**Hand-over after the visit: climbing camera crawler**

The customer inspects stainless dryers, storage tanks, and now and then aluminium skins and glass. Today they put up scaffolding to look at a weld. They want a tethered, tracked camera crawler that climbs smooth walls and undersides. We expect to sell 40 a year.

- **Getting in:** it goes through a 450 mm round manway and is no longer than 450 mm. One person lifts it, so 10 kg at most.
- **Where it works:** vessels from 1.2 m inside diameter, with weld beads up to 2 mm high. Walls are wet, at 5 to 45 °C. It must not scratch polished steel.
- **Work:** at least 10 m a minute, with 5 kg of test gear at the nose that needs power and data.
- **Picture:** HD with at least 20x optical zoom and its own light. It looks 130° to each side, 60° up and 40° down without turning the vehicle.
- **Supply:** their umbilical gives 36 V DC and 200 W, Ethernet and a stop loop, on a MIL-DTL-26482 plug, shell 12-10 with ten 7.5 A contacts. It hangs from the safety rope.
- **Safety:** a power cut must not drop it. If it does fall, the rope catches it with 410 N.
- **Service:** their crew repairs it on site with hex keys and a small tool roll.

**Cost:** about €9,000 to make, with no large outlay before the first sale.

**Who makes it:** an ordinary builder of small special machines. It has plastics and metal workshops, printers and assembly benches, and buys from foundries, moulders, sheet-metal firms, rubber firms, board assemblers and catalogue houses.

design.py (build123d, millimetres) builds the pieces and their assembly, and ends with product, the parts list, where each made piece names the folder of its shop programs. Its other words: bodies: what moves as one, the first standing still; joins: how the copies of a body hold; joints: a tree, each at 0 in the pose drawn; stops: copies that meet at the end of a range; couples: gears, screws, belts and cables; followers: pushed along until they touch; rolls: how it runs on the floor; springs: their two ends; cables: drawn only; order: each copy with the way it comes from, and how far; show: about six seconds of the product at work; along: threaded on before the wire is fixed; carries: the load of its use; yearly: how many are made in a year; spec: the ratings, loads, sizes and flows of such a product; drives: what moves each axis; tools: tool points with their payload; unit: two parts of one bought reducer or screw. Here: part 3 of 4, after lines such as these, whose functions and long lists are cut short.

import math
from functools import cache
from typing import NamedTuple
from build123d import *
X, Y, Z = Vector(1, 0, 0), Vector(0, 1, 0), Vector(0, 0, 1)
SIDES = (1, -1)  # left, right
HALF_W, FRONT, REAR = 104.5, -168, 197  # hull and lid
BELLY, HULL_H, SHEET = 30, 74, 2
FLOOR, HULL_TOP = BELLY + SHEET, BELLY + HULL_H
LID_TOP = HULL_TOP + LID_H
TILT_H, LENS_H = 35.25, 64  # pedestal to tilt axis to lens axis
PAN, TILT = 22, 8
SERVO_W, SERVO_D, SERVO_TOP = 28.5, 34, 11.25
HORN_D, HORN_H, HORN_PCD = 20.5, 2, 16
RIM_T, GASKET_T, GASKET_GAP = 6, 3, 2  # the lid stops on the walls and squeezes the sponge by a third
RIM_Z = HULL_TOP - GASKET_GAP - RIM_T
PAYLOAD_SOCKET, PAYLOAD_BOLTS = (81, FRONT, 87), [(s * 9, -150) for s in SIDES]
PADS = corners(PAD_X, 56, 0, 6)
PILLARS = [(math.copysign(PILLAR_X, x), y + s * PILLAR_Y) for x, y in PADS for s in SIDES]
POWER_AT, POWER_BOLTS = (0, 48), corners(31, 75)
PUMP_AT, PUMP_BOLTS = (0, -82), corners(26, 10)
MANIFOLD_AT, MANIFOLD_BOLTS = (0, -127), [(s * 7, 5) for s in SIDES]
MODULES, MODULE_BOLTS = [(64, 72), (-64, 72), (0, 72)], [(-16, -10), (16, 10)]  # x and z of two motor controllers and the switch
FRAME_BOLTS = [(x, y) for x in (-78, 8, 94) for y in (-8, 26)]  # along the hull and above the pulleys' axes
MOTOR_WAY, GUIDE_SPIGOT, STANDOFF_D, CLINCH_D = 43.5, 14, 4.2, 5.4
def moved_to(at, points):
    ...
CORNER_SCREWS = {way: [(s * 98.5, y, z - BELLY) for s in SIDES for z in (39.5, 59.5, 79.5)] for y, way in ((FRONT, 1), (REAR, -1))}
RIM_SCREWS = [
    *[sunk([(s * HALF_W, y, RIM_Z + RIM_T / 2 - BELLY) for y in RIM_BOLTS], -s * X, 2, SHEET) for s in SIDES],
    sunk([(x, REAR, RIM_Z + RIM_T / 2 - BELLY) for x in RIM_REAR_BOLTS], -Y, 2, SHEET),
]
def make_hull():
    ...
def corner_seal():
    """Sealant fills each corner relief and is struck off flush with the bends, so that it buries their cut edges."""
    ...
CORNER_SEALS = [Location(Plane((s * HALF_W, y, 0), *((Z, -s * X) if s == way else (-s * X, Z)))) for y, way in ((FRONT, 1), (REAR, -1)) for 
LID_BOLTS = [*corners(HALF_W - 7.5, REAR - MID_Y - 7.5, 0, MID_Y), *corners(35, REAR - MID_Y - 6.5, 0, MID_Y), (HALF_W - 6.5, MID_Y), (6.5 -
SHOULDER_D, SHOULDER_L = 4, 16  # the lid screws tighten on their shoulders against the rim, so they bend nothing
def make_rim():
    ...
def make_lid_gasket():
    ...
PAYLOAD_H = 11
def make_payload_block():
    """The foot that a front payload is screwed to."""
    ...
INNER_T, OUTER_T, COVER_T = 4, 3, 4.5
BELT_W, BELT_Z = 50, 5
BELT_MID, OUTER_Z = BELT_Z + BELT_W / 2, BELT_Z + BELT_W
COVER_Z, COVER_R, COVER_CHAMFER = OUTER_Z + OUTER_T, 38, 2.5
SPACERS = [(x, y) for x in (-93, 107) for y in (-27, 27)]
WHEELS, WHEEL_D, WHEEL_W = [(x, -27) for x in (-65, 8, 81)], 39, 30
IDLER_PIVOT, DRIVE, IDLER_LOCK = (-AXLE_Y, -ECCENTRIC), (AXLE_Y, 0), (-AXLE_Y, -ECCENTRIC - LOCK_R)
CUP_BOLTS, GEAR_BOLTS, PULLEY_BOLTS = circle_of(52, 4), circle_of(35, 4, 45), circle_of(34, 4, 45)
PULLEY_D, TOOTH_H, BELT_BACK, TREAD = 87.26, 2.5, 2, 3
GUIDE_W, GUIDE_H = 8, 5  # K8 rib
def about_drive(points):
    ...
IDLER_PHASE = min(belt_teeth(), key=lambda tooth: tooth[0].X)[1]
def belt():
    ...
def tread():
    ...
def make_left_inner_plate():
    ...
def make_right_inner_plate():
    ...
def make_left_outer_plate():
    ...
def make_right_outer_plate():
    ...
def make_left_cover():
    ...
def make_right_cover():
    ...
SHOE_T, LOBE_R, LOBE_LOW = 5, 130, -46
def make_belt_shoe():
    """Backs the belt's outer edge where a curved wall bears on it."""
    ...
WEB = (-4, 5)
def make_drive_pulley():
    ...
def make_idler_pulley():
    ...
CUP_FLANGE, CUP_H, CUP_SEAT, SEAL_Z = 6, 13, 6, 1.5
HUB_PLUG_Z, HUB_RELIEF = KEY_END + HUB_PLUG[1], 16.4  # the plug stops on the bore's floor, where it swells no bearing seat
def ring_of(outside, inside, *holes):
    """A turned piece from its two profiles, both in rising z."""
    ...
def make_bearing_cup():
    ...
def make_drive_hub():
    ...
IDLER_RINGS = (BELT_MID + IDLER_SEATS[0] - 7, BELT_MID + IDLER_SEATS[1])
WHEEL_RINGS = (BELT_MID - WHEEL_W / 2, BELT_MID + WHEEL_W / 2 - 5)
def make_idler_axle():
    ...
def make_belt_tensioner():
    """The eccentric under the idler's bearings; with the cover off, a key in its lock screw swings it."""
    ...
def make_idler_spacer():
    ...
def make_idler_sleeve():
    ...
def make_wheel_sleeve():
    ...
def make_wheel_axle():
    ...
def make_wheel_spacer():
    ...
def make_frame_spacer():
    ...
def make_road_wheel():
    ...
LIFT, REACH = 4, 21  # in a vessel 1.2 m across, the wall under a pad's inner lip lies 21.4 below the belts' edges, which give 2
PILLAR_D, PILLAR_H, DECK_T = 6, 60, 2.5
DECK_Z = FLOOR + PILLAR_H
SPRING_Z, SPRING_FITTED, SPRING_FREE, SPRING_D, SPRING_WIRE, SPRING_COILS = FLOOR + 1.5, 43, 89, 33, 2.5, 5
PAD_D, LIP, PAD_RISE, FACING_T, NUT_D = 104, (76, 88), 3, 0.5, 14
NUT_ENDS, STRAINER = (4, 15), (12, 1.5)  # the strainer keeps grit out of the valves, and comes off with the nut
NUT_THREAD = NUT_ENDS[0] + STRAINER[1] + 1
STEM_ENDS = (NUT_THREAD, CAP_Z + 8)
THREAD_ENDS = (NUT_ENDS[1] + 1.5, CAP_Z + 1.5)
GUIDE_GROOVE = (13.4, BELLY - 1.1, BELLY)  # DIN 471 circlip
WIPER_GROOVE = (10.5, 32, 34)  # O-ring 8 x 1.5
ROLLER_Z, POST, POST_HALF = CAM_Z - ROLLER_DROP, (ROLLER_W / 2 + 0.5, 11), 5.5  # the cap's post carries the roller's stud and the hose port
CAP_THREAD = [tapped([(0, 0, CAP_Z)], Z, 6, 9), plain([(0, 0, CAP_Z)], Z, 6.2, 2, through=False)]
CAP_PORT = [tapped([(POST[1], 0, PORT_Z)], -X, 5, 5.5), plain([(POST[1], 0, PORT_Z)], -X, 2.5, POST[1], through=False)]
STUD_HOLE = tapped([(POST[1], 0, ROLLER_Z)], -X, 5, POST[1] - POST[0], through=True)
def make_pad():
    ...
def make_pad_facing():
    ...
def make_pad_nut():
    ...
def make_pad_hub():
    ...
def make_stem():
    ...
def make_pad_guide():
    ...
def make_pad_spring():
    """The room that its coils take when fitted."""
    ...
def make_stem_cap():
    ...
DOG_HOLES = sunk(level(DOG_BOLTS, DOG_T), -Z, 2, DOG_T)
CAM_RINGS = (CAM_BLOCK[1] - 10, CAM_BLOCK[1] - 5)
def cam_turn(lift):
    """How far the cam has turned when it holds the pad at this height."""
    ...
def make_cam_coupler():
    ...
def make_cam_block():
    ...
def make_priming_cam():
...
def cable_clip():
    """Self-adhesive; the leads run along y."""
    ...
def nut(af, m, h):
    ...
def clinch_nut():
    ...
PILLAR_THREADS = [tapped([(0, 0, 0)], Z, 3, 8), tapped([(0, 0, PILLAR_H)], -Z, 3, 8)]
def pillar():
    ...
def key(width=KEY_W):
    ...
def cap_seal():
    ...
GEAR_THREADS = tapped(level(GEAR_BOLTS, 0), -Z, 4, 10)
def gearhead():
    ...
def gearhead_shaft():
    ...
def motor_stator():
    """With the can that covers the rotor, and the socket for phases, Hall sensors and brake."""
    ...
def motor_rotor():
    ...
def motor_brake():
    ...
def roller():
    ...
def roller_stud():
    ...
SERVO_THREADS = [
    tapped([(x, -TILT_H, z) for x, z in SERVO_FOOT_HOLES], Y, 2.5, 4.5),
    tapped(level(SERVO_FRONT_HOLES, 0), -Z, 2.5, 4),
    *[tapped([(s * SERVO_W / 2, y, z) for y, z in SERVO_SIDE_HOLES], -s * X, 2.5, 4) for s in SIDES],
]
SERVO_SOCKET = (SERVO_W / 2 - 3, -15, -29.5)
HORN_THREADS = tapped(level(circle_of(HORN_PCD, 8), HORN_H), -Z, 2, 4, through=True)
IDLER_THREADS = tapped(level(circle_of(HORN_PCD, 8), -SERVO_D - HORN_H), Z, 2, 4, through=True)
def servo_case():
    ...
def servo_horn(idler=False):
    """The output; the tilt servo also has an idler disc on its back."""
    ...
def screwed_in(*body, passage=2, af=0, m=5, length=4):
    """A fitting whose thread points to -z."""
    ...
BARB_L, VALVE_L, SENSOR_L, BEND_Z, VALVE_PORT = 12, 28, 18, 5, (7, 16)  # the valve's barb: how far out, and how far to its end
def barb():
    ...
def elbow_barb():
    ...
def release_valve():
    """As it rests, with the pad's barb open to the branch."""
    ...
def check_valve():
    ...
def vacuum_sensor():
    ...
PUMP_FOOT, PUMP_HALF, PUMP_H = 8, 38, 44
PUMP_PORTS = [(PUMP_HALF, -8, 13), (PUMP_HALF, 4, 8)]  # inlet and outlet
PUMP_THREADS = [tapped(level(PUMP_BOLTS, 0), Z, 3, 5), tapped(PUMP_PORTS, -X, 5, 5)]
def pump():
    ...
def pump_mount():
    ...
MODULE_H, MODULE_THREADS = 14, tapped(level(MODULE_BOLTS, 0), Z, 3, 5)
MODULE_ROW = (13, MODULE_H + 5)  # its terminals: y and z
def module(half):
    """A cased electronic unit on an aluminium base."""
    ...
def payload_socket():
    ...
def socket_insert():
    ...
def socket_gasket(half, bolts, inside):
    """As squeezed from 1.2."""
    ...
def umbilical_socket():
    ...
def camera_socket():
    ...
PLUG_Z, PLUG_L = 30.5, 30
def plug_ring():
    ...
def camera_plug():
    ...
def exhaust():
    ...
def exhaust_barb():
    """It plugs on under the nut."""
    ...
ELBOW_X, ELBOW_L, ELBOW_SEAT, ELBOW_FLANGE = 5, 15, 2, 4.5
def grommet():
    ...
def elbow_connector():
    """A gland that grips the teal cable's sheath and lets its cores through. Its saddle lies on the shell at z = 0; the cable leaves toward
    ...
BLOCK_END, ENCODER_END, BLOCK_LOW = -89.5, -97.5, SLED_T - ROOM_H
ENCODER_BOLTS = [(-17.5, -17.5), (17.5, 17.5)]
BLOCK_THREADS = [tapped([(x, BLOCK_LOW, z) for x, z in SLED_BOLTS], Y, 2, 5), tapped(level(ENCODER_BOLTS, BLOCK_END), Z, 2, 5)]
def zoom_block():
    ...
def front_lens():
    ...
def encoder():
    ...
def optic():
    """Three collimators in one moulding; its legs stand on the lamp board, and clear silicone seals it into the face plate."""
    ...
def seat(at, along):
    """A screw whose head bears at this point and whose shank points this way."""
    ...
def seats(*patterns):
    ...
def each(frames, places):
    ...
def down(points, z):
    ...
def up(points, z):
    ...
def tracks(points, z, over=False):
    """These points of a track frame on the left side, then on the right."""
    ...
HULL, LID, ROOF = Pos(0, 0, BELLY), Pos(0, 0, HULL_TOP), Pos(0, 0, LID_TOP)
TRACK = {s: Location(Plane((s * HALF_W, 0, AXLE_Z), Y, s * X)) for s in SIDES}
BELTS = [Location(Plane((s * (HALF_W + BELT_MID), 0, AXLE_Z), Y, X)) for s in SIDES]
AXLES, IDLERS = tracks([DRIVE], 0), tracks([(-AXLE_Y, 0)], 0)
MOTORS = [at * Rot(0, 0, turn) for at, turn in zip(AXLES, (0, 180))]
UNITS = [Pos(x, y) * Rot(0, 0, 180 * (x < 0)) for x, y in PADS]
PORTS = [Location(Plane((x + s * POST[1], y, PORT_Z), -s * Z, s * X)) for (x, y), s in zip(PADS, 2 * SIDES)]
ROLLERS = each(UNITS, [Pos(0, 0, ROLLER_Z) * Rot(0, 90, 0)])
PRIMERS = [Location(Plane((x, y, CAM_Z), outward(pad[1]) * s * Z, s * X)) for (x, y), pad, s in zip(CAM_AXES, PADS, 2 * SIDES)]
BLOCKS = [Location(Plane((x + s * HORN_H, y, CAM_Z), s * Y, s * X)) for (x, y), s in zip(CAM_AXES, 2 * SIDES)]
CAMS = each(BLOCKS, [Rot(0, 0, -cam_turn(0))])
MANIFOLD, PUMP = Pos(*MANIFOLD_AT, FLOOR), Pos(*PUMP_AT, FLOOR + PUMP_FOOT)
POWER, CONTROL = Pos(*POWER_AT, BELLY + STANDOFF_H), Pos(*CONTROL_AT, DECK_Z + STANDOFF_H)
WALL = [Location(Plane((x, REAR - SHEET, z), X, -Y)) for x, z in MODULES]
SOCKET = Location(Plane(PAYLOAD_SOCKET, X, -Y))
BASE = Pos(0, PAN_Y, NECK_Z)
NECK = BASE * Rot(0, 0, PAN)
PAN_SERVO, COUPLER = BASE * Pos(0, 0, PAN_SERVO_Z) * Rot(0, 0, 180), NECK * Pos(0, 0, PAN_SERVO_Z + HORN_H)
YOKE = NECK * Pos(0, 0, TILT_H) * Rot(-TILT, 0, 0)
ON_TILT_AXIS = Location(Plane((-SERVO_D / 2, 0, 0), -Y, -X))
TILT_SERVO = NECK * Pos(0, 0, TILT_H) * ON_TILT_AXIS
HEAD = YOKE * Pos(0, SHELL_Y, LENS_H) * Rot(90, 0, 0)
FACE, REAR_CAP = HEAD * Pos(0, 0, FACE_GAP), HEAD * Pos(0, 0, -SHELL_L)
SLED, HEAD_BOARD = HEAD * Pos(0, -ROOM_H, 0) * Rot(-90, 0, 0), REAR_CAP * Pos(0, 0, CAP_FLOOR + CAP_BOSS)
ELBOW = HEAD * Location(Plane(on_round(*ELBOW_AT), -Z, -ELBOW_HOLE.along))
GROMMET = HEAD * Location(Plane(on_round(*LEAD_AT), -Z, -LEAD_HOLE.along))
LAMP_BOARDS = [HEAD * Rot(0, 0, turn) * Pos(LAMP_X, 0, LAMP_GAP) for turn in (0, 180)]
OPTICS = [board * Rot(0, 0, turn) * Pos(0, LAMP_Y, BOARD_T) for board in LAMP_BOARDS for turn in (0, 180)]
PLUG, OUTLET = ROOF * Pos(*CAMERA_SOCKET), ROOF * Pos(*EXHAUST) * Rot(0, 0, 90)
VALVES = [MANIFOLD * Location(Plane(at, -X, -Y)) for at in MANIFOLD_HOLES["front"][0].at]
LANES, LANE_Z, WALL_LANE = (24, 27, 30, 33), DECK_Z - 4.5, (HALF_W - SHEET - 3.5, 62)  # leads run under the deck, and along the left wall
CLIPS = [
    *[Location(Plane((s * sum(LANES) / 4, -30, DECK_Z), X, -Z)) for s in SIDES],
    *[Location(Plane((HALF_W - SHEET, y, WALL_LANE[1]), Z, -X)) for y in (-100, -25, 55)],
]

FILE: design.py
SEATS = {
    "Corner screw": each([HULL], [seat(at, way * Y) for way, points in CORNER_SCREWS.items() for at in points]),
    "Rim screw": each([HULL], seats(*RIM_SCREWS)),
    "Lid screw": down(LID_BOLTS, HULL_TOP + LID_SCREW_Z),
    "Payload screw": down(PAYLOAD_BOLTS, FLOOR),
    "Pillar screw": up(PILLARS, BELLY) + down(PILLARS, DECK_Z + DECK_T),
    "Board screw": each([POWER], down(POWER_BOLTS, BOARD_T)) + each([CONTROL], down(CONTROL_BOLTS, BOARD_T)),
    "Module screw": each(WALL, up(MODULE_BOLTS, -SHEET)),
    "Pump screw": up(moved_to(PUMP_AT, PUMP_BOLTS), BELLY),
    "Manifold screw": up(moved_to(MANIFOLD_AT, MANIFOLD_BOLTS), BELLY),
    "Frame screw": tracks(FRAME_BOLTS, INNER_T),
    "Plate screw": tracks(SPACERS + about_drive(CUP_BOLTS), 0, over=True),
    "Axle screw": tracks([*WHEELS, IDLER_PIVOT], 0, over=True),
    "Gearhead screw": tracks(about_drive(GEAR_BOLTS), INNER_T),
    "Pulley screw": tracks(about_drive(PULLEY_BOLTS), BELT_MID + WEB[1] + 0.8),
    "Outer screw": tracks(WHEELS + about_drive(CUP_BOLTS), COVER_Z),
    "Lock screw": tracks([IDLER_LOCK], COVER_Z),
    "Cover screw": tracks(SPACERS, COVER_Z + COVER_T),
    "Idler screw": tracks([IDLER_PIVOT], COVER_Z + COVER_T),
    "Servo screw": up(DECK_SERVO_BOLTS, DECK_Z) + each([BASE], down(PAN_SERVO_BOLTS, HOUSING_FOOT)) + each([NECK], up(TABLE_BOLTS, -PEDESTAL_T)),
    "Horn screw": each([COUPLER], down(COUPLER_BOLTS, COUPLER_T)),
    "Coupler screw": each(CAMS, seats(DOG_HOLES)),
    "Block screw": up(DECK_BLOCK_BOLTS, DECK_Z),
    "Cheek screw": each([YOKE], seats(*CHEEK_HOLES.values())),
    "Housing screw": each([LID], seats(SEAT_HOLES)),
    "Mount screw": each([BASE], up(MOUNT_BOLTS, PAN_SERVO_Z)),
    "Pedestal screw": each([NECK], down(SHAFT_BOLTS, 0)),
    "Arm bolt": up(ARM_BOLTS, LID_TOP - LID_SKIN - CONNECTOR_T),
    "Tether pin": each([ROOF], seats(ARM_PIN_HOLES[0])),
    "Socket screw": down(UMBILICAL_BOLTS + SOCKET_BOLTS, LID_TOP + 3),
    "Clamp screw": down(moved_to(CLAMP, CLAMP_BOLTS), LID_TOP + CLAMP_T),
    "Yoke screw": each([YOKE], up(YOKE_BOLTS, YOKE_BASE - 1)),
    "Face screw": each([HEAD], up(FACE_BOLTS, FACE_BOLT_Z)),
    "Sled screw": each([SLED], seats(SLED_HOLES[1])),
    "Connector screw": each([ELBOW], down([(s * ELBOW_BOLT, 0) for s in SIDES], ELBOW_SEAT)),
    "Cap screw": each([HEAD], seats(*SIDE_HOLES[1], *SIDE_HOLES[-1])),
    "Encoder screw": each([HEAD], up(ENCODER_BOLTS, ENCODER_END + 4)),
    "Head board screw": each([HEAD_BOARD], down(HEAD_BOARD_BOLTS, BOARD_T)),
}


def at_all(places, piece):
    return [place * piece for place in places]


def screws(name):
    return at_all(SEATS[name], screw(name))


if __name__ == "__main__":
    hub_bearings = each(AXLES, [Pos(0, 0, INNER_T + CUP_SEAT), Pos(0, 0, OUTER_Z - CUP_H)])
    idler_bearings = each(IDLERS, [Pos(0, 0, z) for z in IDLER_RINGS])
    wheel_bearings = each(tracks(WHEELS, 0), [Pos(0, 0, z) for z in WHEEL_RINGS])
    cam_bearings = each(BLOCKS, [Pos(0, 0, z) for z in CAM_RINGS])
    pan_bearings = [NECK * Pos(0, 0, PAN_RINGS[0] + z) for z in (0, 7)]
    assembly = Compound(children=[
        HULL * make_hull(),  # Hull-1
        *at_all(each([HULL], CORNER_SEALS), corner_seal()),  # Corner seal
        Pos(0, 0, RIM_Z) * make_rim(),  # Rim-1
        Pos(0, 0, RIM_Z + RIM_T) * make_lid_gasket(),  # Lid gasket-1
        Pos(0, 0, BELLY - PAYLOAD_H) * make_payload_block(),  # Payload block-1
        *at_all(tracks(FRAME_BOLTS, -SHEET, over=True), clinch_nut()),  # Clinch nut
        *at_all(each([HULL * Pos(*POWER_AT)], [Pos(at) for at in POWER_BOLTS]) + [Pos(*at, DECK_Z) for at in moved_to(CONTROL_AT, CONTROL_BOLTS)], tube(3, STANDOFF_D, 0, STANDOFF_H)),  # Standoff
        SOCKET * payload_socket(),  # Payload socket-1
        SOCKET * socket_insert(),  # Socket insert-1
        SOCKET * Pos(0, 0, -SHEET - 2.5) * nut(13, 11, 2.5),  # Socket nut-1
        POWER * make_power_board(),  # Power board-1
        CONTROL * make_control_board(),  # Control board-1
        *at_all(WALL[:2], module(27.5)),  # Motor controller
        WALL[2] * module(22),  # Network switch-1
        TRACK[1] * make_left_inner_plate(),  # Left inner plate-1
        TRACK[-1] * make_right_inner_plate(),  # Right inner plate-1
        TRACK[1] * Pos(0, 0, OUTER_Z) * make_left_outer_plate(),  # Left outer plate-1
        TRACK[-1] * Pos(0, 0, OUTER_Z) * make_right_outer_plate(),  # Right outer plate-1
        TRACK[1] * Pos(0, 0, COVER_Z) * make_left_cover(),  # Left cover-1
        TRACK[-1] * Pos(0, 0, COVER_Z) * make_right_cover(),  # Right cover-1
        *at_all(each(BELTS[:1], [Pos(0, 0, BELT_W / 2 - SHOE_T)]) + each(BELTS[1:], [Pos(0, 0, -BELT_W / 2)]), make_belt_shoe()),  # Belt shoe
        *at_all(tracks(SPACERS, 0), make_frame_spacer()),  # Frame spacer
        *at_all(AXLES, gearhead()),  # Gearhead
        *at_all(AXLES, gearhead_shaft()),  # Gearhead shaft
        *at_all(MOTORS, motor_stator()),  # Motor stator
        *at_all(AXLES, motor_brake()),  # Motor brake
        *at_all(AXLES, motor_rotor()),  # Motor rotor
        *at_all(AXLES, key()),  # Key
        *at_all(each(AXLES, [Pos(0, 0, INNER_T), Pos(0, 0, OUTER_Z) * Rot(180, 0, 0)]), make_bearing_cup()),  # Bearing cup
        *at_all(tracks([DRIVE], INNER_T + SEAL_Z), tube(20, 28, 0, 4)),  # Lip seal
        *at_all(hub_bearings, inner_ring("Hub")),  # Hub inner ring
        *at_all(hub_bearings, outer_ring("Hub")),  # Hub outer ring
        *at_all(AXLES, make_drive_hub()),  # Drive hub
        *at_all(tracks([DRIVE], HUB_PLUG_Z), core_plug()),  # Hub plug
        *at_all(tracks([DRIVE], BELT_MID), make_drive_pulley()),  # Drive pulley
        *at_all(tracks(about_drive(PULLEY_BOLTS), BELT_MID + WEB[1]), tube(4.3, 9, 0, 0.8)),  # Pulley washer
        *at_all(tracks([IDLER_PIVOT], 0), make_idler_axle()),  # Idler axle
        *at_all([at * Rot(0, 0, turn) for at, turn in zip(IDLERS, (0, 180))], make_belt_tensioner()),  # Belt tensioner
        *at_all(IDLERS, make_idler_spacer()),  # Idler spacer
        *at_all(IDLERS, make_idler_sleeve()),  # Idler sleeve
        *at_all(idler_bearings, inner_ring("Idler")),  # Idler inner ring
        *at_all(idler_bearings, outer_ring("Idler")),  # Idler outer ring
        *at_all([at * Pos(0, 0, BELT_MID) * Rot(0, 0, s * IDLER_PHASE) for at, s in zip(IDLERS, SIDES)], make_idler_pulley()),  # Idler pulley
        *at_all(tracks(WHEELS, 0), make_wheel_axle()),  # Wheel axle
        *at_all(tracks(WHEELS, 0), make_wheel_spacer()),  # Wheel spacer
        *at_all(tracks(WHEELS, 0), make_wheel_sleeve()),  # Wheel sleeve
        *at_all(wheel_bearings, inner_ring("Wheel")),  # Wheel inner ring
        *at_all(wheel_bearings, outer_ring("Wheel")),  # Wheel outer ring
        *at_all(tracks(WHEELS, BELT_MID), make_road_wheel()),  # Road wheel
        *at_all(BELTS, belt()),  # Belt
        *at_all(BELTS, tread()),  # Tread
        *at_all(UNITS, make_pad_guide()),  # Pad guide
        *at_all(each(UNITS, [Pos(0, 0, WIPER_GROOVE[1] + 1)]), o_ring(8, 1.5)),  # Wiper
        *at_all(each(UNITS, [Pos(0, 0, BELLY - 1)]), open_ring(GUIDE_GROOVE[0], 17.6, 1, 2)),  # Guide circlip
        *at_all(UNITS, make_stem()),  # Stem
        *at_all(UNITS, make_pad_hub()),  # Pad hub
        *at_all(each(UNITS, [Pos(0, 0, FACING_T)]), make_pad()),  # Pad
        *at_all(UNITS, make_pad_facing()),  # Pad facing
        *at_all(UNITS, make_pad_nut()),  # Pad nut
        *at_all(each(UNITS, [Pos(0, 0, SPRING_Z)]), make_pad_spring()),  # Pad spring
        *at_all(each(UNITS, [Pos(0, 0, NUT_ENDS[0])]), ring_of([(STRAINER[0] + 0.09, z) for z in (0, STRAINER[1])], None)),  # Strainer
        *at_all(UNITS, make_stem_cap()),  # Stem cap
        *at_all(PORTS, elbow_barb()),  # Elbow barb
        *at_all(ROLLERS, roller_stud()),  # Roller stud
        *at_all(ROLLERS, roller()),  # Roller
        *at_all([Pos(*at, FLOOR) for at in PILLARS], pillar()),  # Pillar
        Pos(0, 0, DECK_Z) * make_deck(),  # Deck-1
        *at_all(CLIPS, cable_clip()),  # Cable clip
        *at_all([*PRIMERS, PAN_SERVO], servo_case()),  # Servo
        *at_all([*each(CAMS, [Pos(0, 0, -HORN_H)]), NECK * Pos(0, 0, PAN_SERVO_Z)], servo_horn()),  # Servo horn
        *at_all(CAMS, make_cam_coupler()),  # Cam coupler
        *at_all(BLOCKS, make_cam_block()),  # Cam block
        *at_all(cam_bearings, inner_ring("Cam")),  # Cam inner ring
        *at_all(cam_bearings, outer_ring("Cam")),  # Cam outer ring
        *at_all(CAMS, make_priming_cam()),  # Priming cam
        MANIFOLD * make_manifold(),  # Manifold-1
        *at_all(each([MANIFOLD], seats(MANIFOLD_HOLES["top"][2])), check_valve()),  # Check valve
        *at_all(VALVES, release_valve()),  # Release valve
        *at_all(each([MANIFOLD], seats(*MANIFOLD_HOLES["rear"])), vacuum_sensor()),  # Vacuum sensor
        MANIFOLD * seats(MANIFOLD_HOLES["right"][1])[0] * screwed_in((8, 0), (8, 3), passage=0.1, af=7),  # Gallery plug-1
        *at_all(each([MANIFOLD], seats(MANIFOLD_HOLES["left"][1])) + each([PUMP], seats(PUMP_THREADS[1])), barb()),  # Hose barb
        *at_all(each([MANIFOLD], [Pos(*at, SADDLE_Z) for at in MANIFOLD_BOLTS]), nut(5.5, 3, 4)),  # Manifold nut
        PUMP * pump(),  # Pump-1
        *at_all(each([PUMP], [Pos(at) for at in PUMP_BOLTS]), pump_mount()),  # Pump mount
        LID * make_lid(),  # Lid-1
        *at_all(SEATS["Lid screw"], shoulder_screw()),  # Lid screw
        *at_all(down(ARM_BOLTS, LID_TOP - ARM_SEALS.depth / 2), o_ring(11, 1.5)),  # Arm seal
        ROOF * make_tether_arm(),  # Tether arm-1

        *at_all(up(ARM_BOLTS, LID_TOP), tube(6, INSERT_D, -INSERT_L, 0)),  # Arm insert
        Pos(0, 0, LID_TOP - LID_SKIN - CONNECTOR_T) * make_connector_plate(),  # Connector plate-1
        ROOF * Pos(*UMBILICAL) * umbilical_socket(),  # Umbilical socket-1
        ROOF * Pos(*UMBILICAL) * socket_gasket(13.1, UMBILICAL_PITCH, UMBILICAL_BARREL + 0.2),  # Umbilical gasket-1
        PLUG * camera_socket(),  # Camera socket-1
        PLUG * socket_gasket(10, SOCKET_PITCH, 12.7),  # Socket gasket-1
        PLUG * plug_ring(),  # Plug ring-1
        PLUG * camera_plug(),  # Camera plug-1
        OUTLET * exhaust(),  # Exhaust-1
        OUTLET * exhaust_barb(),  # Exhaust barb-1
        ROOF * Pos(*EXHAUST, -LID_SKIN - 4) * nut(13, 8, 4),  # Exhaust nut-1
        ROOF * Pos(*CLAMP) * make_cable_clamp(),  # Cable clamp-1
        BASE * make_pan_housing(),  # Pan housing-1
        BASE * Pos(0, 0, HOUSING_SEAL[1] + 1) * o_ring(42, 1.5),  # Housing seal-1
        BASE * Pos(0, 0, PAN_SERVO_Z) * make_pan_mount(),  # Pan mount-1
        *at_all(pan_bearings, inner_ring("Pan")),  # Pan inner ring
        *at_all(pan_bearings, outer_ring("Pan")),  # Pan outer ring
        BASE * make_pan_spacer(),  # Pan spacer-1
        *at_all([frame * at * Pos(0, 0, -SCREW_SEAL[1] / 2) for frame, h in ((BASE, HOUSING_SEATS), (SLED, SLED_SEATS)) for at in seats(h)], o_ring(3, 1)),  # Screw seal
        NECK * Pos(0, 0, PAN_RINGS[0] - 1.2) * shaft_circlip(),  # Shaft circlip-1
        NECK * make_pan_shaft(),  # Pan shaft-1
        NECK * Pos(0, 0, SHAFT_GROOVES[1][1] + 1) * o_ring(25.4, 1.5),  # Pan seal-1
        NECK * Pos(0, -STOP_R, -11.5) * ring_of([(2.4, 0), (3, 0.3), (3, 7.7), (2.4, 8)], None),  # Stop pin-1
        COUPLER * make_pan_coupler(),  # Pan coupler-1
        NECK * make_pedestal(),  # Pedestal-1
        TILT_SERVO * servo_case(),  # Tilt servo-1
        YOKE * ON_TILT_AXIS * servo_horn(idler=True),  # Tilt horn-1
        YOKE * make_yoke(),  # Yoke-1
        *at_all(each([YOKE], up(YOKE_BOLTS, YOKE_BASE)), tube(3.1, 6, 0, 1)),  # Yoke washer
        HEAD * make_head_shell(),  # Head shell-1
        HEAD * make_head_gasket(),  # Head gasket-1
        *at_all([HEAD * Pos(at) for at in FACE_BOLTS], tube(3.1, 6, 0, FACE_GAP)),  # Face shim
        FACE * make_face_plate(),  # Face plate-1
        FACE * make_lens_ring(),  # Lens ring-1
        FACE * Pos(0, 0, WINDOW_Z) * ring_of([(WINDOW_D, 0), (WINDOW_D, WINDOW_T)], None),  # Window-1
        FACE * Pos(0, 0, (SEAL_SEAT + WINDOW_Z) / 2) * o_ring(52, 1.5),  # Window seal-1
        *at_all(LAMP_BOARDS, make_lamp_board()),  # Lamp board
        *at_all(each(LAMP_BOARDS, [Pos(0, 0, -LAMP_GAP)]), make_lamp_pad()),  # Lamp pad
        *at_all([OPTICS[0], OPTICS[3]], optic()),  # Flood optic
        *at_all([OPTICS[1], OPTICS[2]], optic()),  # Spot optic
        SLED * make_camera_sled(),  # Camera sled-1
        HEAD * zoom_block(),  # Zoom block-1
        HEAD * front_lens(),  # Front lens-1
        HEAD * encoder(),  # Video encoder-1
        REAR_CAP * make_rear_cap(),  # Rear cap-1
        REAR_CAP * cap_seal(),  # Cap seal-1
        HEAD_BOARD * make_head_board(),  # Head board-1
        ELBOW * elbow_connector(),  # Head connector-1
        GROMMET * grommet(),  # Grommet-1
        *screws("Corner screw"),  # Corner screw
        *screws("Rim screw"),  # Rim screw
        *screws("Payload screw"),  # Payload screw
        *screws("Pillar screw"),  # Pillar screw
        *screws("Board screw"),  # Board screw
        *screws("Module screw"),  # Module screw
        *screws("Pump screw"),  # Pump screw
        *screws("Manifold screw"),  # Manifold screw
        *screws("Frame screw"),  # Frame screw
        *screws("Plate screw"),  # Plate screw
        *screws("Axle screw"),  # Axle screw
        *screws("Gearhead screw"),  # Gearhead screw
        *screws("Pulley screw"),  # Pulley screw
        *screws("Outer screw"),  # Outer screw
        *screws("Lock screw"),  # Lock screw
        *screws("Cover screw"),  # Cover screw
        *screws("Idler screw"),  # Idler screw
        *screws("Servo screw"),  # Servo screw
        *screws("Horn screw"),  # Horn screw
        *screws("Coupler screw"),  # Coupler screw
        *screws("Block screw"),  # Block screw
        *screws("Cheek screw"),  # Cheek screw
        *screws("Housing screw"),  # Housing screw
        *screws("Mount screw"),  # Mount screw
        *screws("Pedestal screw"),  # Pedestal screw
        *screws("Arm bolt"),  # Arm bolt
        *screws("Tether pin"),  # Tether pin
        *screws("Socket screw"),  # Socket screw
        *screws("Clamp screw"),  # Clamp screw
        *screws("Yoke screw"),  # Yoke screw
        *screws("Face screw"),  # Face screw
        *screws("Sled screw"),  # Sled screw
        *screws("Cap screw"),  # Cap screw
        *screws("Connector screw"),  # Connector screw
        *screws("Encoder screw"),  # Encoder screw
        *screws("Head board screw"),  # Head board screw
    ])


# ---- The product ----
def named(name, first=1, count=1):
    return [f"{name}-{k}" for k in range(first, first + count)]


def batch(k, **kinds):
    """The k-th batch of each kind of piece, given its copies a batch."""
    return [copy for name, count in kinds.items() for copy in named(name.replace("_", " "), k * count + 1, count)]


def every(name):
    return named(name, 1, len(SEATS[name]))


def spot(frame, *point):
    return [round(v, 3) for v in (frame * Pos(*point)).position]


def way(frame, direction):
    return [round(v, 5) for v in (frame * Pos(direction)).position - frame.position]


def thread(d, pitch, start, end, male=False):
    return {"male": male, "d": d, "pitch": pitch, "from": list(start), "to": list(end)}


def threads(*patterns):
    return [thread(h.d, h.pitch, at, Vector(at) + h.along * h.thread) for h in patterns for at in h.at]


def stud(d, pitch, z0, z1):
    return [thread(d, pitch, (0, 0, z0), (0, 0, z1), male=True)]


def made(material, finish, *names, **more):
    return {name: {"folder": name.lower().replace(" ", "_"), "material": material, "finish": finish, **more} for name in names}


def bought(what, finish, grams, material="stainless steel 304", **more):
    return {"bought": what, "finish": finish, "grams": grams, "material": material, **more}


ALU, SHEET_ALU, HARD_ALU, ACETAL = "aluminium 6061-T6", "aluminium 5052-H32", "aluminium 7075-T6", "acetal (POM)"
UHMWPE = "HDPE"
BLACK, BRASS = "#26282d anodised aluminium", "brass C360"
GEARMOTOR = "gearmotor: 42 mm housed flat brushless motor 36 V 70 W with Hall sensors, 0.06 N m power-off brake, 42 x 56 planetary gearbox 113:1"
CAM_FOLLOWER, SILENCER = "needle cam follower 10 x 6 with M5 stud", "bulkhead silencer M8 with O-ring and plug-on elbow barb"
SERVO = "smart servo 12 V, 353:1 metal gears, 4.1 N m stall, absolute encoder, RS-485"
TRACK_BELT, ZOOM = "timing belt T10 x 890 x 50 with K8 guide and 3 mm rubber tread", "zoom camera block 30x 1080p 12 V 4 W"
M12_PLUG, PAYLOAD_PLUG = "shielded right-angle plug M12, Y-coded, 4 x 6 A and 4 data pins", "panel socket, 12 pins, with O-ring and nut"
FITTING = stud(5, 0.8, 0, -4)

PIECES = {
    **made(SHEET_ALU, "aluminium", "Hull"),
    **made(ALU, "aluminium", "Rim", "Payload block", "Left inner plate", "Right inner plate", "Left outer plate", "Right outer plate", "Frame spacer", "Bearing cup", "Idler spacer"),
    **made(ALU, "aluminium", "Wheel spacer", "Idler sleeve", "Wheel sleeve", "Cam block", "Cam coupler", "Pan spacer", "Deck", "Connector plate", "Pan housing", "Pan mount", "Pan coupler", "Camera sled", "Manifold", "Belt tensioner"),
    **made(HARD_ALU, "aluminium", "Drive hub", "Idler axle", "Wheel axle", "Pan shaft", "Priming cam"),
    **made(ALU, BLACK, "Yoke", "Head shell"),
    **made(ALU, BLACK, "Face plate", threads=[thread(RING_THREAD, 1, (0, 0, FACE_T), (0, 0, THREAD_END))]),
    **made(ALU, BLACK, "Lens ring", threads=stud(RING_THREAD, 1, WINDOW_Z + WINDOW_T, FACE_T - 1.5)),
    **made(ALU, "aluminium", "Stem cap", threads=threads(CAP_THREAD[0], CAP_PORT[0], STUD_HOLE)),
    **made(HARD_ALU, "aluminium", "Pad nut", threads=[thread(6, 1, (0, 0, NUT_THREAD), (0, 0, NUT_ENDS[1]))]),
    **made("stainless steel 304", "stainless steel", "Stem", threads=stud(6, 1, STEM_ENDS[0], THREAD_ENDS[0]) + stud(6, 1, STEM_ENDS[1], THREAD_ENDS[1])),
    **made("spring steel", "steel", "Pad spring"),
    **made(UHMWPE, "#eeeff3 plastic", "Lid", "Tether arm"),
    **made(UHMWPE, "#cdd1d8 plastic", "Left cover", "Right cover"),
    **made(UHMWPE, "#b9c6d2 plastic", "Drive pulley", "Idler pulley", "Road wheel", "Belt shoe"),
    **made(ACETAL, "white plastic", "Pad hub", "Pad guide"),
    **made(ACETAL, "#26282d plastic", "Pedestal", "Rear cap", "Cable clamp"),
    **made("rubber NBR", "black rubber", "Pad"),
    **made("foam", "black rubber", "Lid gasket", "Head gasket"),  # closed-cell EPDM sponge
    **made("silicone", "grey rubber", "Lamp pad"),  # thermal gap sheet, 3 W/m K, 15 Shore 00
    **made("PTFE", "white plastic", "Pad facing"),
    **made("FR4", "green", "Power board", "Control board", "Head board"),
    **made("FR4", "white", "Lamp board"),
    **{name: {"bought": f"{standard} M{m}x{length}", "finish": "stainless steel", "material": "stainless steel 304"} for name, (standard, m, length) in SCREWS.items()},
    **{f"{name} {ring} ring": {"bought": f"BEARING {n}", "grams": share * BEARING_GRAMS[n]} for name, (n, *_) in BEARINGS.items() for ring, share in (("inner", 0.3), ("outer", 0.7))},
    "Clinch nut": {"bought": "CLINCH M4"},
    "Standoff": {"bought": "STANDOFF M3x8"},
    "Pulley washer": {"bought": "ISO7089 M4"},
    "Yoke washer": bought("shim ring DIN 988 3 x 6 x 1", "stainless steel", 0.2),
    "Lid screw": bought("shoulder screw 4 x 16, M3", "stainless steel", 2.6, threads=stud(3, 0.5, -SHOULDER_L, -SHOULDER_L - 7)),
    "Manifold nut": {"bought": "ISO10511 M3"},
    "Exhaust nut": {"bought": "ISO4035 M8"},
    "Hub plug": bought("core plug DIN 443 16", "stainless steel", 2.5),
    "Cable clip": bought("self-adhesive cable clip", "white plastic", 0.3, "PA6"),
    "Roller stud": bought(CAM_FOLLOWER, "steel", 3, "bearing steel 100Cr6", threads=stud(5, 0.8, *POST)),
    "Roller": bought(CAM_FOLLOWER, "steel", 2.3, "bearing steel 100Cr6"),
    "Arm seal": {"bought": "ORING 11x1.5"},
    "Screw seal": {"bought": "ORING 3x1"},
    "Stop pin": bought("hardened dowel pin ISO 8734 3 m6 x 8", "steel", 0.4, "stainless steel 420"),
    "Arm insert": bought("screw-in insert M6 in M10, 14 long", "stainless steel", 4, threads=[thread(6, 1, (0, 0, 0), (0, 0, -INSERT_L)), *stud(INSERT_D, 1.5, 0, -INSERT_L)]),
    "Wiper": {"bought": "ORING 8x1.5"},
    "Pan seal": {"bought": "ORING 25.4x1.5"},
    "Housing seal": {"bought": "ORING 42x1.5"},
    "Window seal": {"bought": "ORING 52x1.5"},
    "Cap seal": bought("O-ring, 76 bore, 1 cord, NBR", "black rubber", 0.3, "rubber NBR"),
    "Lip seal": bought("rotary shaft seal 20 x 28 x 4, NBR", "black rubber", 3, "rubber NBR"),
    "Face shim": bought("bonded seal M3, 6 x 1", "stainless steel", 0.2),
    "Corner seal": bought("polyurethane seam sealant", "#b4b6b8 rubber", 0.1, "rubber"),  # corner laps, rim and inner track plates are bedded on it too
    "Key": bought("parallel key DIN 6885 A 4 x 4 x 18", "steel", 2),
    "Guide circlip": bought("circlip DIN 471 14", "stainless steel", 0.6, flexible=True),
    "Shaft circlip": bought("circlip DIN 471 25", "steel", 2, "spring steel", flexible=True),
    "Pillar": bought("round spacer 6 x 60, hard anodised, M3 at both ends", "aluminium", 4.3, ALU, threads=threads(*PILLAR_THREADS)),
    "Belt": bought(TRACK_BELT, "#55565c rubber", 215, "TPU"),
    "Tread": bought(TRACK_BELT, "#efebe4 rubber", 140, "rubber"),
    "Gearhead": bought(GEARMOTOR, "steel", 335, threads=threads(GEAR_THREADS)),
    "Gearhead shaft": bought(GEARMOTOR, "steel", 40),
    "Motor stator": bought(GEARMOTOR, "black paint", 85),
    "Motor rotor": bought(GEARMOTOR, "steel", 55),
    "Motor brake": bought(GEARMOTOR, "steel", 40),
    "Motor controller": bought("brushless servo controller 50 V, 5 A, 15 A peak, with output for a holding brake", "dark grey plastic", 45, ALU, threads=threads(MODULE_THREADS)),
    "Network switch": bought("Ethernet switch, 4 ports, with serial bridge, 12 V 1.5 W", "dark grey plastic", 25, ALU, threads=threads(MODULE_THREADS)),
    "Servo": bought(SERVO, "#26282d plastic", 74, ALU, threads=threads(*SERVO_THREADS)),
    "Servo horn": bought(SERVO, "aluminium", 8, ALU, threads=threads(HORN_THREADS)),
    "Tilt servo": bought(SERVO + ", with idler", "#26282d plastic", 74, ALU, threads=threads(*SERVO_THREADS)),
    "Tilt horn": bought(SERVO + ", with idler", "aluminium", 12, ALU, threads=threads(HORN_THREADS, IDLER_THREADS)),
    "Pump": bought("two-head diaphragm vacuum pump for wet air and water, 12 V 14 W, 11 l/min, -80 kPa", "dark grey plastic", 220, "PPS-GF40", threads=threads(*PUMP_THREADS)),
    "Pump mount": bought("rubber bobbin 8 x 8, M3 male and female", "black rubber", 2, "rubber NR", threads=stud(3, 0.5, 0, 4) + [thread(3, 0.5, (0, 0, -PUMP_FOOT), (0, 0, 4 - PUMP_FOOT))]),
    "Strainer": bought("sintered stainless strainer disc 12 x 1.5, 60 micron", "stainless steel", 0.8),
    "Check valve": bought("screw-in check valve M5 with 0.7 orifice and nose seal", "brass", 2.2, BRASS, threads=stud(5, 0.8, 0, -4.5)),
    "Release valve": bought("solenoid valve 3/2 for vacuum, M5 and hose barb, 12 V 1 W: open at rest; powered, it shuts the M5 port and vents the barb", "nickel", 19, BRASS, threads=FITTING),
    "Vacuum sensor": bought("vacuum sensor M5, 0 to -100 kPa, 5 V", "dark grey plastic", 6, BRASS, threads=FITTING),
    "Gallery plug": bought("blanking plug M5", "nickel", 2, BRASS, threads=FITTING),
    "Hose barb": bought("hose barb M5 for 6 x 4 tube", "nickel", 2, BRASS, threads=FITTING),
    "Elbow barb": bought("swivel elbow barb M5 for 6 x 4 tube", "nickel", 3.5, BRASS, threads=FITTING),
    "Exhaust": bought(SILENCER, "nickel", 8, BRASS, threads=stud(8, 1.25, 0, -10.5)),
    "Exhaust barb": bought(SILENCER, "nickel", 2, BRASS),
    "Payload socket": bought(PAYLOAD_PLUG, "nickel", 8, BRASS, threads=stud(11, 0.75, 0, -12)),
    "Socket insert": bought(PAYLOAD_PLUG, "#1c4f86 plastic", 1, "PBT-GF30"),
    "Socket nut": bought("panel nut M11 x 0.75", "nickel", 1, BRASS, threads=[thread(11, 0.75, (0, 0, 0), (0, 0, 2.5))]),
    "Umbilical socket": bought("square-flange socket MIL-DTL-26482 12-10, ten contacts of 7.5 A", "nickel", 20, ALU),
    "Camera socket": bought("square-flange socket M12, Y-coded, 4 x 6 A and 4 data pins", "nickel", 14, BRASS, threads=stud(12, 1, 18, 10)),
    "Umbilical gasket": bought("flange gasket, shell 12", "black rubber", 0.5, "rubber NBR"),
    "Socket gasket": bought("flange gasket for M12 socket", "black rubber", 0.3, "rubber NBR"),
    "Plug ring": bought(M12_PLUG, "nickel", 5, BRASS, threads=[thread(12, 1, (0, 0, 12), (0, 0, 18))]),
    "Camera plug": bought(M12_PLUG, "#1c1d22 plastic", 10, "PA6"),
    "Head connector": bought("flanged elbow cable gland with shield clamp and saddle seal, for two M2", "#26282d plastic", 3, "PA6"),
    "Grommet": bought("sealing grommet for a 2.5 mm lead in a 4.5 mm hole", "black rubber", 0.1, "silicone"),
    "Zoom block": bought(ZOOM, "black plastic", 230, "PC", threads=threads(*BLOCK_THREADS)),
    "Front lens": bought(ZOOM, "#201c30 plastic", 20, "glass"),
    "Video encoder": bought("network video encoder H.264 with RS-485 port, 12 V 2.5 W", "green", 20, "FR4"),
    "Window": bought("coated glass window 58 x 2", "clear", 13, "glass"),
    "Flood optic": bought("triple LED optic 21 mm, frosted, wide", "#e4e4e6 plastic", 2, "PC"),
    "Spot optic": bought("triple LED optic 21 mm, clear, narrow", "clear", 2, "PC"),
}

NAMES, GEAR_RATIO, TOP_SPEED = ("left", "right"), 113, 257  # degrees a second: 200 mm/s of belt at 4,840 rpm
WHEEL_NAMES = [f"{side} wheel {k + 1}" for side in NAMES for k in range(len(WHEELS))]
BODIES = {
    "hull": ["Hull-1"],
    **{f"{side} drive": batch(k, Gearhead_shaft=1, Key=1, Drive_hub=1, Hub_plug=1, Hub_inner_ring=2, Drive_pulley=1, Pulley_washer=4, Pulley_screw=4) for k, side in enumerate(NAMES)},
    **{f"{side} rotor": batch(k, Motor_rotor=1) for k, side in enumerate(NAMES)},
    **{f"{side} idler": batch(k, Idler_pulley=1, Idler_outer_ring=2) for k, side in enumerate(NAMES)},
    **{name: batch(k, Road_wheel=1, Wheel_outer_ring=2) for k, name in enumerate(WHEEL_NAMES)},
    **{f"cam {k + 1}": batch(k, Servo_horn=1, Cam_coupler=1, Coupler_screw=4, Priming_cam=1, Cam_inner_ring=2) for k in range(4)},
    **{f"pad {k + 1}": batch(k, Stem=1, Pad_hub=1, Pad=1, Pad_facing=1, Pad_nut=1, Strainer=1, Stem_cap=1, Elbow_barb=1, Roller_stud=1) for k in range(4)},
    **{f"roller {k + 1}": batch(k, Roller=1) for k in range(4)},
    "neck": [
        "Servo horn-5", *every("Horn screw"), *named("Servo screw", 21, 4), *every("Pedestal screw"),
        *batch(0, Pan_coupler=1, Pan_shaft=1, Pan_seal=1, Stop_pin=1, Shaft_circlip=1, Pan_inner_ring=2, Pedestal=1, Tilt_servo=1),
    ],
    "head": [
        *batch(0, Tilt_horn=1, Yoke=1, Yoke_washer=4, Head_shell=1, Head_gasket=1, Face_shim=2, Face_plate=1, Lens_ring=1, Window=1, Window_seal=1, Lamp_board=2, Flood_optic=2, Spot_optic=2),
        *batch(0, Lamp_pad=2), *named("Screw seal", 5, 4),
        *batch(0, Camera_sled=1, Zoom_block=1, Front_lens=1, Video_encoder=1, Rear_cap=1, Cap_seal=1, Head_board=1, Head_connector=1, Grommet=1),
        *[copy for name in ("Cheek", "Yoke", "Face", "Sled", "Cap", "Connector", "Encoder", "Head board") for copy in every(f"{name} screw")],
    ],
}


def hinge(name, moves, at, axis=(1, 0, 0), on="hull", **more):
    return {"name": name, "type": "hinge", "on": on, "moves": moves, "at": spot(at, 0, 0, 0), "axis": list(axis), **more}


CAM_RANGE = [math.floor(cam_turn(lift) - cam_turn(0)) for lift in (LIFT, -REACH)]
JOINTS = [
    *[hinge(f"{side} track", f"{side} drive", at) for side, at in zip(NAMES, AXLES)],
    *[hinge(f"{side} rotor", f"{side} rotor", at) for side, at in zip(NAMES, AXLES)],
    *[hinge(f"{side} idler", f"{side} idler", at) for side, at in zip(NAMES, IDLERS)],
    *[hinge(name, name, at) for name, at in zip(WHEEL_NAMES, tracks(WHEELS, BELT_MID))],
    *[hinge(f"cam {k + 1}", f"cam {k + 1}", at, way(at, -Z), range=CAM_RANGE) for k, at in enumerate(CAMS)],
    *[{"name": f"pad {k + 1}", "type": "slide", "on": "hull", "moves": f"pad {k + 1}", "at": [*at, FLOOR], "axis": [0, 0, 1], "range": [-REACH, LIFT]} for k, at in enumerate(PADS)],
    *[hinge(f"roller {k + 1}", f"roller {k + 1}", at, on=f"pad {k + 1}") for k, at in enumerate(ROLLERS)],
    hinge("pan", "neck", NECK, (0, 0, 1), range=[-PAN_RANGE - PAN, PAN_RANGE - PAN]),
    hinge("tilt", "head", YOKE, way(YOKE, -X), on="neck", range=[angle - TILT for angle in TILT_RANGE]),
]


def pairs(name, host, count, each=1, how="press", first=1):
    """Joins of count copies to their hosts, so many to each host."""
    return [[f"{name}-{first + k}", f"{host}-{k // each + 1}", how] for k in range(count)]


JOINS = [
    *pairs("Clinch nut", "Hull", 12, 12), *pairs("Standoff", "Hull", 4, 4), *pairs("Standoff", "Deck", 4, 4, first=5), *pairs("Pad guide", "Hull", 4, 4),
    *pairs("Hub outer ring", "Bearing cup", 4), *[[f"Hub inner ring-{2 * k + 1}", f"Drive hub-{k + 1}", "glue"] for k in range(2)], ["Lip seal-1", "Bearing cup-1", "press"], ["Lip seal-2", "Bearing cup-3", "press"],
    *pairs("Idler outer ring", "Idler pulley", 4, 2), *pairs("Wheel outer ring", "Road wheel", 12, 2), *pairs("Key", "Gearhead shaft", 2),
    *pairs("Tread", "Belt", 2, how="glue"), *pairs("Hub plug", "Drive hub", 2), *pairs("Idler spacer", "Belt tensioner", 2), *pairs("Strainer", "Pad nut", 4),
    *pairs("Cam outer ring", "Cam block", 8, 2), *pairs("Cam inner ring", "Priming cam", 8, 2, "glue"), *pairs("Cable clip", "Deck", 2, 2, "glue"), *pairs("Cable clip", "Hull", 3, 3, "glue", 3),
    *pairs("Pan outer ring", "Pan housing", 2, 2), *pairs("Pan inner ring", "Pan shaft", 2, 2), *pairs("Stop pin", "Pan shaft", 1), *pairs("Grommet", "Head shell", 1),
    *pairs("Pad", "Pad facing", 4, how="overmould"), *pairs("Corner seal", "Hull", 4, 4, "glue"), *pairs("Flood optic", "Face plate", 2, 2, "glue"), *pairs("Spot optic", "Face plate", 2, 2, "glue"),
    *pairs("Guide circlip", "Pad guide", 4, how="snap"), *pairs("Shaft circlip", "Pan shaft", 1, how="snap"),
]


def put(copies, source=None, travel=40):
    return {"put": [copies] if isinstance(copies, str) else copies, **({"from": list(source), "travel": travel} if source is not None else {})}


def group(name, source, travel, *steps):
    return [{"group": name, "steps": list(steps)}, put(f"@{name}", source, travel)]


def bearing(name, k):
    return [f"{name} inner ring-{k}", f"{name} outer ring-{k}"]


def wheel_order(n, out):
    """The slack belt is pulled down, so that the wheel clears its rib."""
    *built, last = group(f"wheel set {n + 1}", out, 70, put(batch(n, Road_wheel=1)), put(bearing("Wheel", 2 * n + 1), -out), put(batch(n, Wheel_sleeve=1), out), put(bearing("Wheel", 2 * n + 2), out))
    return [*built, {**last, "aside": {copy: [0, 0, TOOTH_H - GUIDE_H - 0.2] for copy in batch(n // 3, Belt=1, Tread=1)}}]


def track_order(k):
    side, out = NAMES[k], SIDES[k] * X
    plate, drive = side.capitalize(), batch(k, Gearhead=1, Gearhead_shaft=1, Motor_stator=1, Motor_rotor=1, Motor_brake=1)
    return [
        *group(
            f"{side} frame", out, 120, put(f"{plate} inner plate-1"),
            *group(f"{side} gearmotor", -out, 40, put(drive), put(batch(k, Key=1), Y, 10)), put(batch(k, Gearhead_screw=4), out),
            *group(f"{side} inner cup", out, 40, put(f"Bearing cup-{2 * k + 1}"), put(batch(k, Lip_seal=1), out), put(bearing("Hub", 2 * k + 1), out)),
            put(batch(k, Frame_spacer=4, Wheel_axle=3, Idler_axle=1), out), put(batch(k, Plate_screw=8, Axle_screw=4), -out, 110),
        ),
        put(batch(k, Frame_screw=6), out, 70),
        *group(f"{side} hub", out, 70, put(batch(k, Drive_hub=1)), put(batch(k, Hub_plug=1), out)),
        *group(  # the belt's rib can't climb a pulley, so it is laid round the two on the bench, and they slide on together
            f"{side} belt set", out, 70, put(batch(k, Drive_pulley=1)),
            *group(
                f"{side} idler set", out, 70, put(batch(k, Idler_pulley=1)), put(bearing("Idler", 2 * k + 1), -out), put(batch(k, Idler_sleeve=1), out, 50),
                put(bearing("Idler", 2 * k + 2), out), put(batch(k, Belt_tensioner=1), out, 70), put(batch(k, Idler_spacer=1), -out),
            ),
            {"put": batch(k, Belt=1, Tread=1), "in_place": "wound"},
        ),
        *[step for n in range(3 * k, 3 * k + 3) for step in wheel_order(n, out)],
        put(batch(k, Pulley_washer=4), out), put(batch(k, Pulley_screw=4), out), put(batch(k, Wheel_spacer=3), out), put(batch(k, Belt_shoe=1), out),
        *group(f"{side} outer cup", out, 40, put(f"Bearing cup-{2 * k + 2}"), put(bearing("Hub", 2 * k + 2), -out)),
        put(f"{plate} outer plate-1", out), put(batch(k, Outer_screw=7, Lock_screw=1), out), put(f"{plate} cover-1", out), put(batch(k, Cover_screw=4, Idler_screw=1), out),
    ]


def pad_order(k):
    """Spring and cap go in from above, and the stem is screwed into the cap from below."""
    out = SIDES[k % 2] * X
    moulding = group(f"faced pad {k + 1}", -Z, 40, put(batch(k, Pad_facing=1)), put(batch(k, Pad=1), Z))
    strained = group(f"nut {k + 1}", -Z, 40, put(batch(k, Pad_nut=1)), put(batch(k, Strainer=1), -Z))
    return [
        put(batch(k, Pad_spring=1), Z, 80),
        *group(f"cap {k + 1}", Z, 50, put(batch(k, Stem_cap=1)), put(batch(k, Elbow_barb=1), out), put(batch(k, Roller_stud=1, Roller=1), -out)),
        *group(f"pad set {k + 1}", -Z, 90, put(batch(k, Stem=1)), put(batch(k, Pad_hub=1), -Z), *moulding, *strained),
    ]


def primer_order(k):
    out = SIDES[k % 2] * X
    return [
        *group(f"servo {k + 1}", Z, 40, put(batch(k, Servo=1, Servo_horn=1)), put(batch(k, Cam_coupler=1), out), put(batch(k, Coupler_screw=4), out)),
        *group(f"cam set {k + 1}", out, 40, put(batch(k, Cam_block=1)), put(bearing("Cam", 2 * k + 1), out), put(bearing("Cam", 2 * k + 2), out), put(batch(k, Priming_cam=1), out)),
    ]


AHEAD, ABOVE, ACROSS = Vector(way(HEAD, Z)), Vector(way(HEAD, Y)), Vector(way(HEAD, X))
DECK_STEPS = [
    put("Deck-1"), put(named("Standoff", 5, 4) + named("Cable clip", 1, 2), -Z), *[step for k in range(4) for step in primer_order(k)], put(named("Servo screw", 1, 16) + every("Block screw"), -Z),
]
HEAD_STEPS = [
    put("Head shell-1"), put("Head connector-1", way(ELBOW, Z)), put(every("Connector screw"), way(ELBOW, Z)), put("Grommet-1", way(GROMMET, Z)),
    *group("camera", -AHEAD, 110, put(["Zoom block-1", "Front lens-1"]), put("Video encoder-1", -AHEAD), put(every("Encoder screw"), -AHEAD), put("Camera sled-1", -ABOVE), put(every("Sled screw") + named("Screw seal", 5, 4), -ABOVE)),
    put("Yoke-1", -ABOVE), put(named("Yoke washer", 1, 4), -ABOVE), put(every("Yoke screw"), -ABOVE),
    *group(
        "face", AHEAD, 30, put("Face plate-1"), put("Window seal-1", AHEAD), put("Window-1", AHEAD), put("Lens ring-1", AHEAD),
        put(batch(0, Flood_optic=2, Spot_optic=2), -AHEAD), put(named("Lamp board", 1, 2), -AHEAD), put(named("Lamp pad", 1, 2), -AHEAD), put("Head gasket-1", -AHEAD), put(named("Face shim", 1, 2), -AHEAD),
    ),
    put(every("Face screw"), -AHEAD, 100),
    *group("tail", -AHEAD, 40, put("Rear cap-1"), put("Cap seal-1", AHEAD), put("Head board-1", AHEAD), put(every("Head board screw"), AHEAD)),
    put(named("Cap screw", 1, 2), ACROSS), put(named("Cap screw", 3, 2), -ACROSS),
]
LID_STEPS = [
    put("Lid-1"),
    *group(
        "pan bearing", -Z, 60, put("Pan housing-1"), put(bearing("Pan", 2), -Z), put(bearing("Pan", 1), -Z), put("Housing seal-1", Z), put(named("Screw seal", 1, 4), Z),
    ),
    put(every("Housing screw"), Z),
    *group("pan spindle", Z, 40, put("Pan shaft-1"), put("Stop pin-1", -Z), put("Pan seal-1", -Z)), put("Shaft circlip-1", -Z), put("Pan spacer-1", -Z),
    *group("pan drive", -Z, 60, put(["Servo-5", "Servo horn-5"]), put("Pan mount-1", Z), put(named("Servo screw", 17, 4), Z), put("Pan coupler-1", Z), put(every("Horn screw"), Z)),
    put(every("Mount screw"), -Z, 60),
    *group("neck", Z, 40, put(["Tilt servo-1", "Tilt horn-1"]), put("Pedestal-1", -Z), put(named("Servo screw", 21, 4), -Z)), put(every("Pedestal screw"), Z, 60),
    put("Connector plate-1", -Z, 50), put(["Umbilical gasket-1", "Socket gasket-1", "Exhaust-1", "Cable clamp-1"], Z), put(["Umbilical socket-1", "Camera socket-1"], Z),
    put(every("Socket screw") + every("Clamp screw"), Z), put("Exhaust nut-1", -Z), put("Exhaust barb-1", -Z), put(named("Arm seal", 1, 3), Z),
    *group("arm", Z, 40, put("Tether arm-1"), put(named("Arm insert", 1, 3), -Z), put("Tether pin-1", -Y)), put(every("Arm bolt"), -Z, 60),
]
ORDER = [
    put("Hull-1"), put(named("Corner screw", 1, 6), -Y), put(named("Corner screw", 7, 6), Y), {"put": named("Corner seal", 1, 4), "in_place": "poured"},
    put(named("Clinch nut", 1, 6), -X, 20), put(named("Clinch nut", 7, 6), X, 20), put(named("Standoff", 1, 4), -Z),
    *[step for k in range(4) for step in group(f"guide {k + 1}", Z, 90, put(batch(k, Pad_guide=1)), put(batch(k, Wiper=1), -Z))],
    put(named("Guide circlip", 1, 4), -Z), put("Payload block-1", -Z), put(every("Payload screw"), Z, 80), put(named("Pillar", 1, 8), Z, 80), put(named("Pillar screw", 1, 8), -Z),
    *group(
        "manifold", Z, 80, put("Manifold-1"), put(named("Check valve", 1, 4), Z), put("Hose barb-1", X), put("Gallery plug-1", -X),
        put(named("Release valve", 1, 4), -Y), put(named("Vacuum sensor", 1, 4), Y),
    ),
    put(every("Manifold screw"), -Z, 50), put(named("Manifold nut", 1, 2), Z, 50),
    *group("pump", Z, 80, put("Pump-1"), put(named("Pump mount", 1, 4), -Z), put(named("Hose barb", 2, 2), X)), put(every("Pump screw"), -Z),
    put("Power board-1", Z, 80), put(named("Board screw", 1, 4), Z, 80),
    put(batch(0, Motor_controller=2, Network_switch=1), Z, 60), put(every("Module screw"), Y),
    put(["Payload socket-1", "Socket insert-1"], -Y), put("Socket nut-1", Y, 20),
    put("Rim-1", Z), put(named("Rim screw", 1, 4), X), put(named("Rim screw", 5, 4), -X), put(named("Rim screw", 9, 2), Y), put(named("Cable clip", 3, 3), -X, 15),
    *track_order(0), *track_order(1),
    *[step for k in range(4) for step in pad_order(k)],
    *group("deck", Z, 50, *DECK_STEPS), put(named("Pillar screw", 9, 8), Z, 60), put("Control board-1", Z), put(named("Board screw", 5, 4), Z),
    put("Lid gasket-1", Z), *group("lid", Z, 70, *LID_STEPS), put(every("Lid screw"), Z),
    *group("head", ABOVE, 40, *HEAD_STEPS), put(named("Cheek screw", 1, 3), ACROSS), put(named("Cheek screw", 4, 3), -ACROSS),
    put(["Plug ring-1", "Camera plug-1"], Z),
]


# Supply rails
#   36 V, 5.6 A, 12 A peak: umbilical socket, two 7.5 A contacts and two wires a pole -> power board, 15 A fuse
#   36 V behind the stop: relay, then MOSFETs -> both motor controllers, the servo converter, and through a 3 A fuse the payload socket
#   12 V for the suction, 2 A of 5: its own fused converter -> control board -> pump, valves, processor, sensors and network switch; it never leaves the hull
#   12 V for the servos, 5 A, behind the stop: its own fused converter -> control board -> priming and pan servos; through a 3 A resetting fuse and the teal cable, the tilt servo
#   12 V for the camera, 1.4 A of 5: its own fused converter -> 3 A resetting fuse -> teal cable -> head board. The M12 plug has a 6 A contact for each of the two feeds and each return
# Drives, sensors and stop
#   track motors, limited to 3.5 A each, the gearhead's 15 N m: motor controller -> motor lead with phases, Hall sensors and brake; speed, direction and enable by the signal lead from the control board
#   holding brakes, 0.06 N m x 113 = 6.8 N m against 3.1 N m of the laden robot: each controller's brake output lifts them, and they close when it is disabled or loses its supply
#   priming servos, 0.4 A at the 0.75 N m of a stroke, and pan servo: RS-485 bus from the control board, a lead and a 3 A socket each; their current limits are set to 1 A
#   tilt servo, 2.2 A at stall, and lamp dimmer: RS-485 from the video encoder's port, by head board and thin black lead; each servo holds its own encoder
#   pump, 1.2 A, run to hold -50 kPa, or -65 in a curved vessel: MOSFET on the control board; 3/2 valves, 0.1 A each: a MOSFET each; vacuum sensors: its analogue inputs; a lead each
#   a pad whose sensor falls is shut off by its valve, pressed down again by its cam, and then opened to the pump
#   lamps, 2 x 0.45 A: constant-current drivers on the head board, dimmed by a thermistor on each lamp board; zoom block and video encoder: head board, and Ethernet through the teal cable to the switch
#   payload: 36 V from the power board and Ethernet from the switch, a lead each
#   stop button, at the operator's case: its loop in the umbilical feeds the relay's coil and the MOSFETs' gates. These close after the relay and open before it, so its contact switches no current,
# and the control board reads the voltage behind each. Opening the loop cuts tracks, servos and payload, sets the brakes
def run(d, *corners, on="hull", frame=Location()):
    """The points of a cable that goes from corner to corner with bends of a little over three diameters."""
    points = [Vector(spot(frame, *corner)) for corner in corners]
    legs = [(b - a).normalized() for a, b in zip(points, points[1:])]
    marks = [(points[0], legs[0])]
    for corner, before, after in zip(points[1:], legs, legs[1:]):
        back = 3.15 * d * math.tan(math.radians(before.get_angle(after)) / 2)
        marks += [(corner - before * back, before), (corner + after * back, after)]
    marks.append((points[-1], legs[-1]))
    return [[on, [round(v, 2) for v in at], [round(v, 4) for v in heading]] for at, heading in marks]


def cable(d, colour, *corners, start=(), end=(), **place):
    return {"d": d, "finish": f"{colour} rubber", "through": [*start, *(run(d, *corners, **place) if corners else []), *end]}


def twin(d, apart, *corners, **place):
    """A red and a black wire side by side."""
    return [cable(d, colour, *[tuple(Vector(at) + s * apart / 2) for at in corners], **place) for s, colour in zip(SIDES, ("red", "black"))]


def plug(frame, at, rise, height=6):
    """Out of a socket on a board and straight up."""
    return [spot(frame, *at, BOARD_T + height), spot(frame, *at, BOARD_T + height + rise)]


def on_control(name, rise):
    return plug(CONTROL, CONTROL_PLUGS[name], rise)


def on_power(name, rise, x=0, height=6):
    return plug(POWER, moved_to(POWER_PLUGS[name], [(x, 0)])[0], rise, height)


def terminal(x):
    return [(x, 160, 85), (x, REAR - SHEET - MODULE_ROW[1], MODULES[0][1] + MODULE_ROW[0])]


def up_to_control(name, lane):
    """Along a lane under the deck, out past its edge, and up and over into a socket at the board's side."""
    x, y, z = on_control(name, 7)[1]
    side = math.copysign(1, x)
    return [(side * lane, -104, LANE_Z), (side * lane, y, LANE_Z), (x + 13 * side, y, LANE_Z), (x + 13 * side, y, z), *on_control(name, 7)[::-1]]


def over_servos(name, x):
    """From the control board's rear edge to a terminal on the rear wall."""
    start, top = on_control(name, 20)
    return [start, top, (top[0], 112, top[2]), (x, 140, 92), *terminal(x)]


def servo_socket(frame, side):
    return spot(frame, side * SERVO_W / 2, SERVO_SOCKET[1], SERVO_SOCKET[2])


def to_servo(k):
    x, y, z = max((servo_socket(PRIMERS[k], s) for s in SIDES), key=lambda at: at[2])
    return [*on_control(f"servo {k + 1}", 23.5), (x, y, z + 8), (x, y, z)]


def service_loop(pin, z, x, y, *end):
    """From a pin under the lid along the right side bay and back to its socket; the loop lets the lid stand up on its rear edge."""
    return [(*pin, PINS_Z), (*pin, z), (x, pin[1], z), (x, y, z), *end]


def mouth(body, frame, *point, heading=Z):
    return [[body, spot(frame, *point), way(frame, heading)]]


def cores(offset):
    """From the end of the teal cable's sheath, through the gland and into the head."""
    return [spot(HEAD.inverse() * ELBOW, -offset, y, z) for y, z in ((-ELBOW_L, ELBOW_X), (0, ELBOW_X), (0, -11.5))]


PINS_Z, HOSE, TEAL = LID_TOP - 16, 6, "#137f86"
HEAD_CABLE = 6.2

PUMP_BARBS, GALLERY_END = [spot(PUMP, x + BARB_L, y, z) for x, y, z in PUMP_PORTS], spot(MANIFOLD, MANIFOLD_HALF + BARB_L, 0, GALLERY_Z)
VALVE_BARBS = [spot(at, 0, -VALVE_PORT[1], VALVE_PORT[0]) for at in VALVES]
PAD_BARBS = [mouth(f"pad {k + 1}", at, 0, -BARB_L, BEND_Z, heading=-Y) for k, at in enumerate(PORTS)]
CLAMPED = LID_TOP + (CLAMP_NOTCH[1] - CHANNEL[1]) / 2
IN_HEAD = {"on": "head", "frame": HEAD}
HEAD_SOCKETS = {name: plug(HEAD.inverse() * HEAD_BOARD, at, 9) for name, at in HEAD_PLUGS.items()}
TILT_LOOP = mouth("head", YOKE, 22, 22, 15, heading=Vector(-9, 1, -1).normalized()) + mouth("neck", NECK, -2, 27, TILT_H - 10, heading=Vector(3, 0, -5).normalized())  # the black lead's slack lies behind the servo
CABLES = [
    cable(
        HEAD_CABLE, TEAL, (88, -128, 139), (94, -116, 138), (78, -86, 149), (36, -56, 153), (33, -40, CLAMPED), (33, -8.5, CLAMPED), (33, -1, LID_TOP + PLUG_Z), (33, CAMERA_SOCKET[1] - PLUG_L, LID_TOP + PLUG_Z),
        start=mouth("head", ELBOW, 0, -ELBOW_L, ELBOW_X, heading=-Y) + [["neck", [39, -125, 183], [0.32, -0.5, -0.8]]],
    ),
    # In the head; the leads to the board in the rear cap are long enough to draw the cap out
    cable(
        2.5, "black", *HEAD_SOCKETS["servo"], (27.5, -17, LEAD_AT[1]), on_round(*LEAD_AT, -4.5), on_round(*LEAD_AT, 1), **IN_HEAD,
        end=TILT_LOOP + mouth("neck", TILT_SERVO, -SERVO_W / 2, *SERVO_SOCKET[1:], heading=X),
    ),
    cable(2.5, "grey", *cores(1.2), (30, -8, -34), (33, 3, -44), *HEAD_SOCKETS["cable"][::-1], **IN_HEAD),
    cable(2, "blue", *cores(-1.2), (30, -9, -75), (29, -8, BLOCK_END - 2), (21, -8, BLOCK_END - 2), **IN_HEAD),
